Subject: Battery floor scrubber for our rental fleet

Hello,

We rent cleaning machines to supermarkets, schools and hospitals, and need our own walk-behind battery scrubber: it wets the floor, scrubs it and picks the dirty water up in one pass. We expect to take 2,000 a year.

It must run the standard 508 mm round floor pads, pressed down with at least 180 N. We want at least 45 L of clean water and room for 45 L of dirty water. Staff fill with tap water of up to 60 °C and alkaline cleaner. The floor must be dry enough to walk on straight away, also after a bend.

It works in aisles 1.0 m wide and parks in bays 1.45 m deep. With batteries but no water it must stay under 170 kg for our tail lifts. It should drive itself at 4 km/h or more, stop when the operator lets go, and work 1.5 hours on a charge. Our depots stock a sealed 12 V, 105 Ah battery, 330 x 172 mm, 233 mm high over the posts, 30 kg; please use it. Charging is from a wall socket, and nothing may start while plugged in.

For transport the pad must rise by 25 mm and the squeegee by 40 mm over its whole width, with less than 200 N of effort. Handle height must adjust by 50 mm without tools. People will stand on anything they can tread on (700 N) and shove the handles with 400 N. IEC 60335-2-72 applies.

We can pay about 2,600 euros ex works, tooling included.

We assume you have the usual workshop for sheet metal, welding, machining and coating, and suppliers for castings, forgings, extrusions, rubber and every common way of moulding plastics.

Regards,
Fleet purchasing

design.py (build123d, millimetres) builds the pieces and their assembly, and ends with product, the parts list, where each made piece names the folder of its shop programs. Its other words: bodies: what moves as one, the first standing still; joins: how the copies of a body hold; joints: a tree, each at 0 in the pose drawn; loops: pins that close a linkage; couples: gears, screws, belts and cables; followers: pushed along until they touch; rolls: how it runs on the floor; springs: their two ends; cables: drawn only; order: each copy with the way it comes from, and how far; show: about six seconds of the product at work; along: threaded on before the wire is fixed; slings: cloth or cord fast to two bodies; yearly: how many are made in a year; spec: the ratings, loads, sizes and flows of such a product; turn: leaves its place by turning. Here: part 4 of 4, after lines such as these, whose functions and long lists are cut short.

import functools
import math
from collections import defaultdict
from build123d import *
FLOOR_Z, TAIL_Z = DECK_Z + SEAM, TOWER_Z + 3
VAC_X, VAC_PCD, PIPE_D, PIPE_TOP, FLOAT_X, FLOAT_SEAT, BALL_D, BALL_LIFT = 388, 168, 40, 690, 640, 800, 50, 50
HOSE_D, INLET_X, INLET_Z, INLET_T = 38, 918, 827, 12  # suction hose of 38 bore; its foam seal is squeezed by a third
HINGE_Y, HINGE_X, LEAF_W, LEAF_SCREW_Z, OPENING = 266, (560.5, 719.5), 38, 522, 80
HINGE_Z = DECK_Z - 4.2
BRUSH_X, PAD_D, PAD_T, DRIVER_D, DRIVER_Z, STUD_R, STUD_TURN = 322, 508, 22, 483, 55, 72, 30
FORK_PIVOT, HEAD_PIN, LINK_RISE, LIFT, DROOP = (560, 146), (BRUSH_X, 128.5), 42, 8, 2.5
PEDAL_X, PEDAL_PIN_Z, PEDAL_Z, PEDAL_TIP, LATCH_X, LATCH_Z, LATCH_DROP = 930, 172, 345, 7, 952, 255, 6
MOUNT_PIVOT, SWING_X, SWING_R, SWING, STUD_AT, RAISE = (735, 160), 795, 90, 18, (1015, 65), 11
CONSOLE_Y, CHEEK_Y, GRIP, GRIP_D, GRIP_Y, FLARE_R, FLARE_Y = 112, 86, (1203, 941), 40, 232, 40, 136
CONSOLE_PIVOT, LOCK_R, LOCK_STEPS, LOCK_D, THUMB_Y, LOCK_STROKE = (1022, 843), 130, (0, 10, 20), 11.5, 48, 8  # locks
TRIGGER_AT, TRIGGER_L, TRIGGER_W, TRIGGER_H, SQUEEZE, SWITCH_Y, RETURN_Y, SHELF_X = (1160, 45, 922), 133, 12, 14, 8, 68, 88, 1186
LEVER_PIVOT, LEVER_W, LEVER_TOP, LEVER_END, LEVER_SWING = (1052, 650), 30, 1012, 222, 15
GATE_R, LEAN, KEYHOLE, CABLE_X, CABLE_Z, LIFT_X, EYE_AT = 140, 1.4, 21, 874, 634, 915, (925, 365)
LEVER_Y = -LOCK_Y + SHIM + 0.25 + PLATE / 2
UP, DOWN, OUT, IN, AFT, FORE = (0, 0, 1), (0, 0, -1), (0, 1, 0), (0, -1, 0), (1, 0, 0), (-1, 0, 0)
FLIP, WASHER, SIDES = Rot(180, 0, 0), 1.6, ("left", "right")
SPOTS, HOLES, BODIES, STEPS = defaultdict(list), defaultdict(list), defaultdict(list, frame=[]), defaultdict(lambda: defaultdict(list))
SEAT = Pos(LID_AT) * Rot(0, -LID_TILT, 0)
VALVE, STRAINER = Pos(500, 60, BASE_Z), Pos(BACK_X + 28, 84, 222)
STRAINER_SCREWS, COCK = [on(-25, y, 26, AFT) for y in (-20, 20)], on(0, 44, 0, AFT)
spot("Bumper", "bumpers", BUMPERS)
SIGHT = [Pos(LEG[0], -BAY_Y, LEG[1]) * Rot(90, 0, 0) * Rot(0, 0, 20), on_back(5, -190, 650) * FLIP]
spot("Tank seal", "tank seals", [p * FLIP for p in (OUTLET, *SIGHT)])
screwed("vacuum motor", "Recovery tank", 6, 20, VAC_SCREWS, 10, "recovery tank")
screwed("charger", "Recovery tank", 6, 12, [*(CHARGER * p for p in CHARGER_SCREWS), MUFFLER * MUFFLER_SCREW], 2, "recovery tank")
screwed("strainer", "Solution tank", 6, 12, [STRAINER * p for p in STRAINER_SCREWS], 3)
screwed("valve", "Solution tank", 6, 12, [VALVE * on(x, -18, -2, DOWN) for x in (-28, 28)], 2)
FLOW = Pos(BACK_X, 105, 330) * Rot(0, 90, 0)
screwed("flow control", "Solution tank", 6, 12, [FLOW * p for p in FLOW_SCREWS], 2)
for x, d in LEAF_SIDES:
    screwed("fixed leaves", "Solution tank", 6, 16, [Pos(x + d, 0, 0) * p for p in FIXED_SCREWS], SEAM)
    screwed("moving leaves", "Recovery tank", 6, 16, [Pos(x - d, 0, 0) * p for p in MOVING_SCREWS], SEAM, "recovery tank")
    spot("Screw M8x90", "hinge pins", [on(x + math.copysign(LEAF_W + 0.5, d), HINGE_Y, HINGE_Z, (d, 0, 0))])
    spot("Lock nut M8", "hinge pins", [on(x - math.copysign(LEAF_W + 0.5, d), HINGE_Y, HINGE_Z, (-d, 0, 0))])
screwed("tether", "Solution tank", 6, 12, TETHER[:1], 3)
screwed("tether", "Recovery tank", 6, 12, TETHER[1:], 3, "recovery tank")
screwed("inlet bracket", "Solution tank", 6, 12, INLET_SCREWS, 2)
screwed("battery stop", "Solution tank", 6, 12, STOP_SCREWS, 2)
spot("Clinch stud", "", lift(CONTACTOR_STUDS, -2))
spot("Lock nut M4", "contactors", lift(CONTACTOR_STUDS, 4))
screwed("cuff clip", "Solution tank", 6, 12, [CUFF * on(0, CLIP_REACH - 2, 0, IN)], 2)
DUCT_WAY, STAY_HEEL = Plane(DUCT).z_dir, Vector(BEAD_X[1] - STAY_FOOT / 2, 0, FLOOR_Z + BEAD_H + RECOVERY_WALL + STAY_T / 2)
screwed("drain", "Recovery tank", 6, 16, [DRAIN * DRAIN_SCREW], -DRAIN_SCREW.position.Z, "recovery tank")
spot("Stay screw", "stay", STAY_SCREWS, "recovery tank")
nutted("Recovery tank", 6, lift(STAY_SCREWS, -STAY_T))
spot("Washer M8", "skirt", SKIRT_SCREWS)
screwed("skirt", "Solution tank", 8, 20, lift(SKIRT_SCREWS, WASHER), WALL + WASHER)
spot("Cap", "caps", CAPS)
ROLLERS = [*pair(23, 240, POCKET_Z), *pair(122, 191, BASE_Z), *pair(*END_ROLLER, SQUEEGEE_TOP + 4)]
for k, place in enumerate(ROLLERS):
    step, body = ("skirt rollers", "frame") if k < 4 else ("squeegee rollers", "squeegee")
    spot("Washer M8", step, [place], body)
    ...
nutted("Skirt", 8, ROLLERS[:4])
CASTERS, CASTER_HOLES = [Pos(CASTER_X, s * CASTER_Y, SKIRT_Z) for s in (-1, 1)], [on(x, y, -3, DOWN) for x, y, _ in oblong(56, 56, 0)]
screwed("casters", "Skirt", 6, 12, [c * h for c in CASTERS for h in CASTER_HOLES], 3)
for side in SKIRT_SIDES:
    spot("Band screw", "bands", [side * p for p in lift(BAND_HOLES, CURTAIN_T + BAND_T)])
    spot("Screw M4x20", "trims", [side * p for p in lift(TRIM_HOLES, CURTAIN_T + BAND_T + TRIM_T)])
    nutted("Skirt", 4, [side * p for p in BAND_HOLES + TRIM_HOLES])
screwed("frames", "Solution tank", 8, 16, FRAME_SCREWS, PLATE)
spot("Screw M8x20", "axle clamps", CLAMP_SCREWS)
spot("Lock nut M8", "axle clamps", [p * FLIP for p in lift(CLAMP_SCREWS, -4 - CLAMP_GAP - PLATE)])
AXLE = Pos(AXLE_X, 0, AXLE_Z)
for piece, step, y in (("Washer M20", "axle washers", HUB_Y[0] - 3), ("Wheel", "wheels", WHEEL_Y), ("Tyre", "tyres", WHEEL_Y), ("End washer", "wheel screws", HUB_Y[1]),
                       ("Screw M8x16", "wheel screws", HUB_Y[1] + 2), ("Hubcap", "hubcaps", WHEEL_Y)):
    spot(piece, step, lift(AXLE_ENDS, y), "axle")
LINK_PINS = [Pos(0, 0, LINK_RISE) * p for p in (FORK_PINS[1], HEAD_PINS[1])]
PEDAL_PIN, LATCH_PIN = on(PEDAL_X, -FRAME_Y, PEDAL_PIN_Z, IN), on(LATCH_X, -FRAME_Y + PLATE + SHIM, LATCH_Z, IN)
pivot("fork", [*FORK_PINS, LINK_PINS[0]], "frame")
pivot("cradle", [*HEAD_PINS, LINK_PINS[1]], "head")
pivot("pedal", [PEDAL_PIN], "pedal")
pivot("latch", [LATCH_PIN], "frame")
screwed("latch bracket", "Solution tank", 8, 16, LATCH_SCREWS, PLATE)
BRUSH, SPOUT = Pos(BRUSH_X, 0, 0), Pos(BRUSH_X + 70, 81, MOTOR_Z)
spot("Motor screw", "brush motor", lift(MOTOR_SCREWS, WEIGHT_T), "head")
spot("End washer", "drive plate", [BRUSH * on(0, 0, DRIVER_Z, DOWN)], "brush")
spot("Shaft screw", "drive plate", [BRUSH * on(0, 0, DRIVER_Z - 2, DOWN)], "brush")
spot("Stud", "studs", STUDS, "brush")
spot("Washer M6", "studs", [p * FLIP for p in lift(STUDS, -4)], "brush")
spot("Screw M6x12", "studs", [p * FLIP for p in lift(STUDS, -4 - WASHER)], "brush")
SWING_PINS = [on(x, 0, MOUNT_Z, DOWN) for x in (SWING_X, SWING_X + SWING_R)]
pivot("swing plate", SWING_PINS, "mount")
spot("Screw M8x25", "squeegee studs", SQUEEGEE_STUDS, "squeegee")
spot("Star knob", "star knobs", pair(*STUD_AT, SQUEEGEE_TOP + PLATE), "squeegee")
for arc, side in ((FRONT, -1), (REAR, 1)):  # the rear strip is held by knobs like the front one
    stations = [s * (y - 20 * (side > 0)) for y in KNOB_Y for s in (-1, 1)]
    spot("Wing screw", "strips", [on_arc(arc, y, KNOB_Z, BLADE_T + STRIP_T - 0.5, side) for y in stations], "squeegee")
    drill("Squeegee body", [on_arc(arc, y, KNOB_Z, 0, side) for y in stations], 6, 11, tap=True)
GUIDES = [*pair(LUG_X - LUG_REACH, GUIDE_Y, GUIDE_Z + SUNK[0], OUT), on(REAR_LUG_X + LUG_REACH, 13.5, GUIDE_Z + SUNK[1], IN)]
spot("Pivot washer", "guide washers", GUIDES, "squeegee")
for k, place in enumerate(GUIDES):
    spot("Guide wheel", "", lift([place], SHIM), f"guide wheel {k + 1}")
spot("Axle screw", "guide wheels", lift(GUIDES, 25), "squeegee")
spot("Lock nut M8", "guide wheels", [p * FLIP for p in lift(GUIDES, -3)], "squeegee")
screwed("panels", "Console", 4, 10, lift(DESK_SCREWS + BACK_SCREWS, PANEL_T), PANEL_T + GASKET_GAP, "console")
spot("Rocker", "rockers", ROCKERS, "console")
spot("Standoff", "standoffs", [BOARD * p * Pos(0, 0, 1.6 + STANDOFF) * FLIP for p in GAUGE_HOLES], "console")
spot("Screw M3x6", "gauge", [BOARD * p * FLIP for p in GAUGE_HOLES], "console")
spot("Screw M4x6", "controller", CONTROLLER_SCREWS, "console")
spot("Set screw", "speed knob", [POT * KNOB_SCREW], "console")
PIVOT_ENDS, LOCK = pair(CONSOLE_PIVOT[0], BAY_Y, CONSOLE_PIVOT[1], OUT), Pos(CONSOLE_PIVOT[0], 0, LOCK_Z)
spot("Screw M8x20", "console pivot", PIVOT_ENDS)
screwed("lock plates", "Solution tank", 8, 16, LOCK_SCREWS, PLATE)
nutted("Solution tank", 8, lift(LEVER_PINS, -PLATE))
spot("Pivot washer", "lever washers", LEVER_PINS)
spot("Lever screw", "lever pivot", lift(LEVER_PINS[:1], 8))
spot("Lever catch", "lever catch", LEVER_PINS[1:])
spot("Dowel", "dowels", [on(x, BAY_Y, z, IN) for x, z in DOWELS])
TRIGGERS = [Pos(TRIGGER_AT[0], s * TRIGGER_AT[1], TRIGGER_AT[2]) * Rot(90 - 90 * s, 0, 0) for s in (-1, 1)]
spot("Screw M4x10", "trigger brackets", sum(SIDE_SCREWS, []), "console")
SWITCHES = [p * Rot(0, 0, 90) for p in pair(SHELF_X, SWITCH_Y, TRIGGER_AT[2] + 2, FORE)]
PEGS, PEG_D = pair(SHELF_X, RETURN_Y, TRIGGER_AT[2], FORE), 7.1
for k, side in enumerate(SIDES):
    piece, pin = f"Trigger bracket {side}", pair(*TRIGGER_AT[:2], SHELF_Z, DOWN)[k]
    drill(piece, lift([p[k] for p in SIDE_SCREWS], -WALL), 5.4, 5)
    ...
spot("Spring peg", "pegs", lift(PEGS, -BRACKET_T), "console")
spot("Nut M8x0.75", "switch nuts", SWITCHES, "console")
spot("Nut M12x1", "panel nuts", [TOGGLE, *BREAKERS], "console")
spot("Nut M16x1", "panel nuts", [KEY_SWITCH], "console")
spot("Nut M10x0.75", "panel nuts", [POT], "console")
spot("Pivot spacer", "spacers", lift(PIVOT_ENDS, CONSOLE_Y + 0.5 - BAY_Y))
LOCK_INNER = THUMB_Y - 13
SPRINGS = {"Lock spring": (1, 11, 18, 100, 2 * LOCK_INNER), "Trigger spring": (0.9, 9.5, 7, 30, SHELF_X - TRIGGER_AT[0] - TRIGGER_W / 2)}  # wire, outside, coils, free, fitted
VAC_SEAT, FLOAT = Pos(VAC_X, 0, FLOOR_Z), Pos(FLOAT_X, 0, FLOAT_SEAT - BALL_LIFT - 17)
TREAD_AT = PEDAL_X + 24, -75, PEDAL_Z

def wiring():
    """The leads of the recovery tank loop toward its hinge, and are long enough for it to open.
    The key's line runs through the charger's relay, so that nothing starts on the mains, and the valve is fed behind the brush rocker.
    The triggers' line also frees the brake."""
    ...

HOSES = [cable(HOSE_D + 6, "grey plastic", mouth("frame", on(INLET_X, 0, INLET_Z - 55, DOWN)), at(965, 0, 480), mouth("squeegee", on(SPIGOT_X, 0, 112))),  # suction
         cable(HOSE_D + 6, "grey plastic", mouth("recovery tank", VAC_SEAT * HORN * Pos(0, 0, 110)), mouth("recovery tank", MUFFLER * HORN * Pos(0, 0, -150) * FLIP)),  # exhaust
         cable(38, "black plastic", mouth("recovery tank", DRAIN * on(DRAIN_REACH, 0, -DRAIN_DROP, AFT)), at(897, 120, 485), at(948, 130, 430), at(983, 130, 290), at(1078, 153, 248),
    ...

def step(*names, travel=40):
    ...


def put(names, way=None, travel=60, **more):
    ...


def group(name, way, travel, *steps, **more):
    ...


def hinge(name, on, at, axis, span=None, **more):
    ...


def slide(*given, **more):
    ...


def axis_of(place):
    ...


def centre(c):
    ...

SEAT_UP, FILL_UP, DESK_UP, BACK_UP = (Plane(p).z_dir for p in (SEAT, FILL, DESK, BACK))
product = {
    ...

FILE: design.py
    "joints": [
        hinge("recovery tank", "frame", (HINGE_X[0], HINGE_Y, HINGE_Z), FORE, [0, OPENING], holds_by="hand"),  # past 62 degrees it leans on the tether by itself
        slide("lid", "recovery tank", SEAT.position, SEAT_UP, [0, 40], loose=True),
        slide("float", "recovery tank", FLOAT.position, UP, [0, BALL_LIFT], holds_by="load"),
        hinge("flow knob", "frame", *axis_of(FLOW), [0, 270], holds_by=["Flow knob-1", "Flow control-1"]),
        hinge("stop cock", "frame", *axis_of(STRAINER * COCK), [0, 90], holds_by=["Cock handle-1", "Strainer-1"]),
        hinge("axle", "frame", AXLE.position, IN),
        # Fork and mount end at 0 on a level floor with a new pad; worn, the fork goes on by DROOP, and the mount sinks by SETTLE as the blades bend
        hinge("fork", "frame", centre(FORK_PIVOT), OUT, [0, LIFT], holds_by=["Pedal-1", "Pivot screw-8"]),
        hinge("head", "fork", centre(HEAD_PIN), OUT), hinge("link", "frame", *axis_of(LINK_PINS[0])), hinge("pedal", "fork", PEDAL_PIN.position, OUT, [0, PEDAL_TIP]),
        hinge("brush", "head", BRUSH.position, DOWN),
        hinge("lever", "frame", (LEVER_PIVOT[0], LEVER_Y, LEVER_PIVOT[1]), OUT, {"turn": [0, LEVER_SWING], "tilt": [0, LEAN], "lean": [-0.1, 0.3]}, type="ball",
              after={"lever.turn": LEVER_SWING}, holds_by=["Lever-1", "Lever catch-1"]),  # it leans within the play of its pivot
        hinge("mount", "frame", centre(MOUNT_PIVOT), IN, [0, RAISE]),
        hinge("squeegee", "mount", SWING_PINS[0].position, UP, [-SWING, SWING]),
        hinge("console", "frame", centre(CONSOLE_PIVOT), OUT, [0, LOCK_STEPS[-1]], after={f"{side} lock pin": LOCK_STROKE for side in SIDES}, holds_by=["Lock pin-1", "Lock plate-1"]),
        *(joint for k, side in enumerate(SIDES) for joint in (
            slide(side + " lock pin", "console", LOCK.position, (OUT, IN)[k], [0, LOCK_STROKE]),
            hinge(side + " trigger", "console", TRIGGERS[k].position, (UP, DOWN)[k], [0, SQUEEZE]),
            slide(side + " plunger", "console", SWITCHES[k].position, AFT, [0, 4]),
            hinge(side + " caster", "frame", CASTERS[k].position, UP),
            hinge(side + " caster wheel", side + " caster", SPOTS["Caster wheel"][k].position, IN))),
        *(hinge(f"roller {k + 1}", "frame" if k < 4 else "squeegee", *axis_of(p)) for k, p in enumerate(ROLLERS)),
        *(hinge(f"guide wheel {k + 1}", "squeegee", *axis_of(p)) for k, p in enumerate(GUIDES))],
    "loops": [{"between": ["link", "head"], "at": LINK_PINS[1].position, "axis": OUT}],
    "couples": [{"follows": "mount", "drive": "lever.turn", "ratio": RAISE / LEVER_SWING, "cable": True}],  # the lever's first degrees take up the cable's slack
    "followers": [{"joint": "pedal", "between": ["Pedal-1", "Pivot screw-8"], "toward": 1},  # latched, it stays back until the foot pushes it forward
                  *({"joint": side + " plunger", "between": [f"Switch plunger-{k + 1}", f"Trigger-{k + 1}"], "toward": -1} for k, side in enumerate(SIDES))],
    "slings": [["Tether-1", "frame", "recovery tank"]],

    "springs": [{"copy": "Lock spring-1", "from": ["left lock pin", (LOCK * Pos(0, -LOCK_INNER, 0)).position], "to": ["right lock pin", (LOCK * Pos(0, LOCK_INNER, 0)).position]},
                *({"copy": f"Trigger spring-{k + 1}", "from": ["console", p.position], "to": [SIDES[k] + " trigger", (p * Pos(0, 0, SPRINGS["Trigger spring"][4])).position]} for k, p in enumerate(PEGS))],
    "rolls": {"along": FORE, "wheels": [["axle", "Tyre-1", "Tyre-2"], *([side + " caster wheel", f"Caster wheel-{k + 1}"] for k, side in enumerate(SIDES))], "driven_by": "axle"},
    "cables": HOSES + wiring(),
    "order": [
        *put("Solution tank"), *step("Solution tank", "bumpers", "tank seals"), *put("Flow control, Flow knob", AFT), *step("flow control"),
        *put("Valve", DOWN), *step("valve"), *put("Outlet elbow", IN), *put("Strainer, Cock handle", AFT), *step("strainer"),
        *put("Sight elbow", OUT), *put("Sight elbow-2", -Plane(SIGHT[1]).z_dir),
        *group("left frame", DOWN, 130, put("Frame left"), put("Frame gusset", IN, 70)), *group("right frame", DOWN, 130, put("Frame right"), put("Frame gusset-2", OUT, 70)), *step("frames"),
        *group("mount", DOWN, 130, put("Mount"), step("swing plate washers"), put("Swing plate", DOWN), step("swing plate")),
        *put("Mount shaft", OUT, 380), *put("Clip, Clip-2", FORE),
        *step("fork washers"), *put("Fork", FORE, 950), *put("Link", OUT), *step("fork"),
        *put("Transaxle, Axle shaft", DOWN, 140), *put("Axle clamp, Axle clamp-2", DOWN), *step("axle clamps", "axle washers"), *put("Wheel key, Wheel key-2", AFT, 20),
        *group("left wheel", IN, 80, put("Wheel"), put("Tyre", IN)), *group("right wheel", OUT, 80, put("Wheel-2"), put("Tyre-2", OUT)), *step("wheel screws", "hubcaps"),
        *group("head", DOWN, 300, put("Cradle"), put("Brush motor, Brush shaft", UP), put("Head weight", DOWN), step("brush motor"), put("Spout", UP), put("Brush key", AFT),
               group("drive plate", DOWN, 60, put("Drive hub"), put("Drive plate", DOWN)), step("drive plate", "cradle washers")), *step("cradle", travel=24),
        *put("Latch bracket", AFT, 240), *put("Cable bush", UP, 20), *step("latch bracket", "latch washers", travel=30), *group("pedal", AFT, 240, put("Pedal"), put("Pedal pad", UP), step("pedal washers")),
        *step("pedal", "latch", travel=25),
        *group("skirt", DOWN, 240, put("Skirt"), step("Skirt", "caps", "skirt rollers", "skirt rollers screws"), put("Caster plate, Caster fork, Caster wheel", DOWN, 100),
               put("Caster plate-2, Caster fork-2, Caster wheel-2", DOWN, 100), step("casters"), put("Curtain left", (-1, -4, 0)), put("Curtain right", (-1, 4, 0)),
               put("Curtain band", (-1, -4, 0)), put("Curtain band-2", (-1, 4, 0)), step("bands"), put("Bumper trim", (-1, -4, 0)), put("Bumper trim-2", (-1, 4, 0)), step("trims")),
        *step("skirt", travel=140),
        *group("battery stop", UP, 320, put("Battery stop"), put("Clinch stud, Clinch stud-2, Clinch stud-3, Clinch stud-4", AFT), put("Contactor, Contactor-2", FORE), step("contactors")),
        *step("battery stop", travel=20), *put("Battery", UP, 400), *put("Battery-2", UP, 400), *put("Main fuse", UP),
        *put("Fixed leaf, Fixed leaf-2", UP), *step("fixed leaves"), *put("Hose clip", AFT), *step("cuff clip"), *put("Drain plug", UP),
        *group("inlet", UP, 70, put("Inlet bracket"), put("Inlet tube", DOWN), put("Inlet gasket", UP)), *step("inlet bracket"),
        *group("console", UP, 300, put("Console"), step("Console"), put("Guide tube", OUT, 300), put("Lock spring", OUT, 220), step("lock pins", travel=130), step("thumb pins", travel=60),
               put("Pivot shaft", OUT, 300), step("spacers"),
               *(group(side + " trigger", None, 0, put("Trigger bracket " + side), step(side + " clinch nuts", travel=10), put(f"Spring peg-{k}", AFT), put(f"Trigger switch-{k}, Switch plunger-{k}", AFT),
                       put(f"Nut M8x0.75-{k}", FORE), put(f"Trigger spring-{k}", FORE), path=[(0, y, 0), (-20, 0, -35), BACK_UP * 170])
                 for k, side, y in zip((1, 2), SIDES, (60, -60))), step("trigger brackets"),
               *(group(side + " blade", way, 150, put(f"Trigger-{k}"), put(f"Trigger insert-{k}", DOWN)) for k, side, way in zip((1, 2), SIDES, (IN, OUT))), step("triggers"),
               put("Switch gasket", DESK_UP), put("Rear gasket", BACK_UP),
               group("switch panel", DESK_UP, 60, put("Switch panel"), put("Standoff, Standoff-2", DESK_UP), put("Gauge window", DESK_UP), put("Gauge board", -DESK_UP), step("gauge", "rockers")),
               group("rear panel", BACK_UP, 60, put("Rear panel"), put("Cable gland", BACK_UP), put("Gland nut", -BACK_UP),
                     put("Key switch, Reverse switch, Potentiometer, Motor breaker, Motor breaker-2, Control breaker, Controller", -BACK_UP),
                     step("panel nuts", "controller"), put("Speed knob", BACK_UP), step("speed knob")), step("panels"),
               put("Lock plate", IN), put("Lock plate-2", OUT), put("Dowel, Dowel-2", OUT), step("console pivot")), *step("lock plates", "lever washers", "lever catch", travel=17),
        *put("Lever", path=[(0, 0, KEYHOLE), (0, 13, 0), (50, 0, 0), (0, 0, -130), (300, 0, 0)]), *step("lever pivot"), *put("Lever grip", IN, 90),
        *group("recovery tank", UP, 420, put("Recovery tank"), step("Recovery tank"), group("standpipe", DOWN, 200, put("Motor seat"), put("Standpipe", UP)),
               put("Seat clamp", path=[(0, 0, 130), (250, 0, 0), (0, 0, 260)]), put("Float elbow", path=[(0, 0, 15.5), (200, 0, 0), (0, 0, 260)]),
               put("Float stay", path=[(100, 0, 10), (0, 0, 300)]), step("stay", travel=300), put("Stay clamp", path=[DUCT_WAY * 90, (0, 0, 150)]),
               group("shut-off", None, 0, put("Float cage, Float ball"), put("Pipe clamp", -DUCT_WAY), path=[DUCT_WAY * 25, (0, 0, 220)]), put("Drain seal", DOWN),
               put("Vacuum motor, Muffler, Charger, Drain barb, Moving leaf, Moving leaf-2", DOWN), step("vacuum motor", "charger", "drain", "moving leaves")),
        *step("hinge pins", travel=95), *put("Tether", in_place="tied"),
        *({"put": screw, "path": [*way, (800, 0, 0)]} for screw, way in zip(STEPS["tether"].values(), ([(0, -45, 0), (0, 0, -18)], [(0, 0, -62)]))),
        *group("lid", SEAT_UP, 60, put("Lid"), put("Lid gasket", -SEAT_UP)), *put("Fill screen", FILL_UP, 110), *put("O-ring", FILL_UP), *put("Fill cover", FILL_UP),
        *group("pad", DOWN, 80, put("Pad driver"), step("studs"), put("Pad", DOWN), put("Pad retainer", DOWN), turn={"at": BRUSH.position, "axis": UP, "angle": -STUD_TURN}),
        *group("squeegee", AFT, 300, put("Squeegee body"), step("squeegee studs", travel=80), step("squeegee rollers", "squeegee rollers screws"), put("Front blade", FORE), put("Rear blade", AFT),
               group("front strip", FORE, 60, put("Front strip"), put("Wheel lug, Wheel lug-2", FORE)), group("rear strip", AFT, 60, put("Rear strip"), put("Wheel lug-3", AFT)),
               step("strips", "guide washers", travel=20), put("Guide wheel, Guide wheel-2, Guide wheel-3", DOWN), step("guide wheels")), *step("star knobs")],
    "show": [{"move": {"left trigger": SQUEEZE, "right trigger": SQUEEZE}, "light": True, "seconds": 0.6}, {"move": {"brush": 1440, "axle": 280}, "seconds": 2.4, "steady": True},
             {"move": {"left trigger": 0, "right trigger": 0}, "seconds": 0.3}, {"move": {"fork": LIFT, "lever.turn": LEVER_SWING}, "seconds": 1}, {"move": {"lever.tilt": LEAN}, "seconds": 0.2},
             {"move": {"recovery tank": OPENING}, "seconds": 1.6}],
    "spec": {"volts": 24, "watts": 1100, "run_hours": 2, "size": [1286, 869, 1014],
             "loads": [{"on": "Pedal-1", "newtons": 700, "way": DOWN, "at": TREAD_AT}, {"on": "Console-1", "newtons": 400, "way": FORE, "at": centre(GRIP)}],
             "flows": [{"of": "air", "bar": 0.1, "in": [INLET_X, 0, INLET_Z - 23], "out": [VAC_X, 0, FLOOR_Z + 15], "open": {"float": 0}, "shut": {"float": BALL_LIFT}, "bore": 30}]},
}
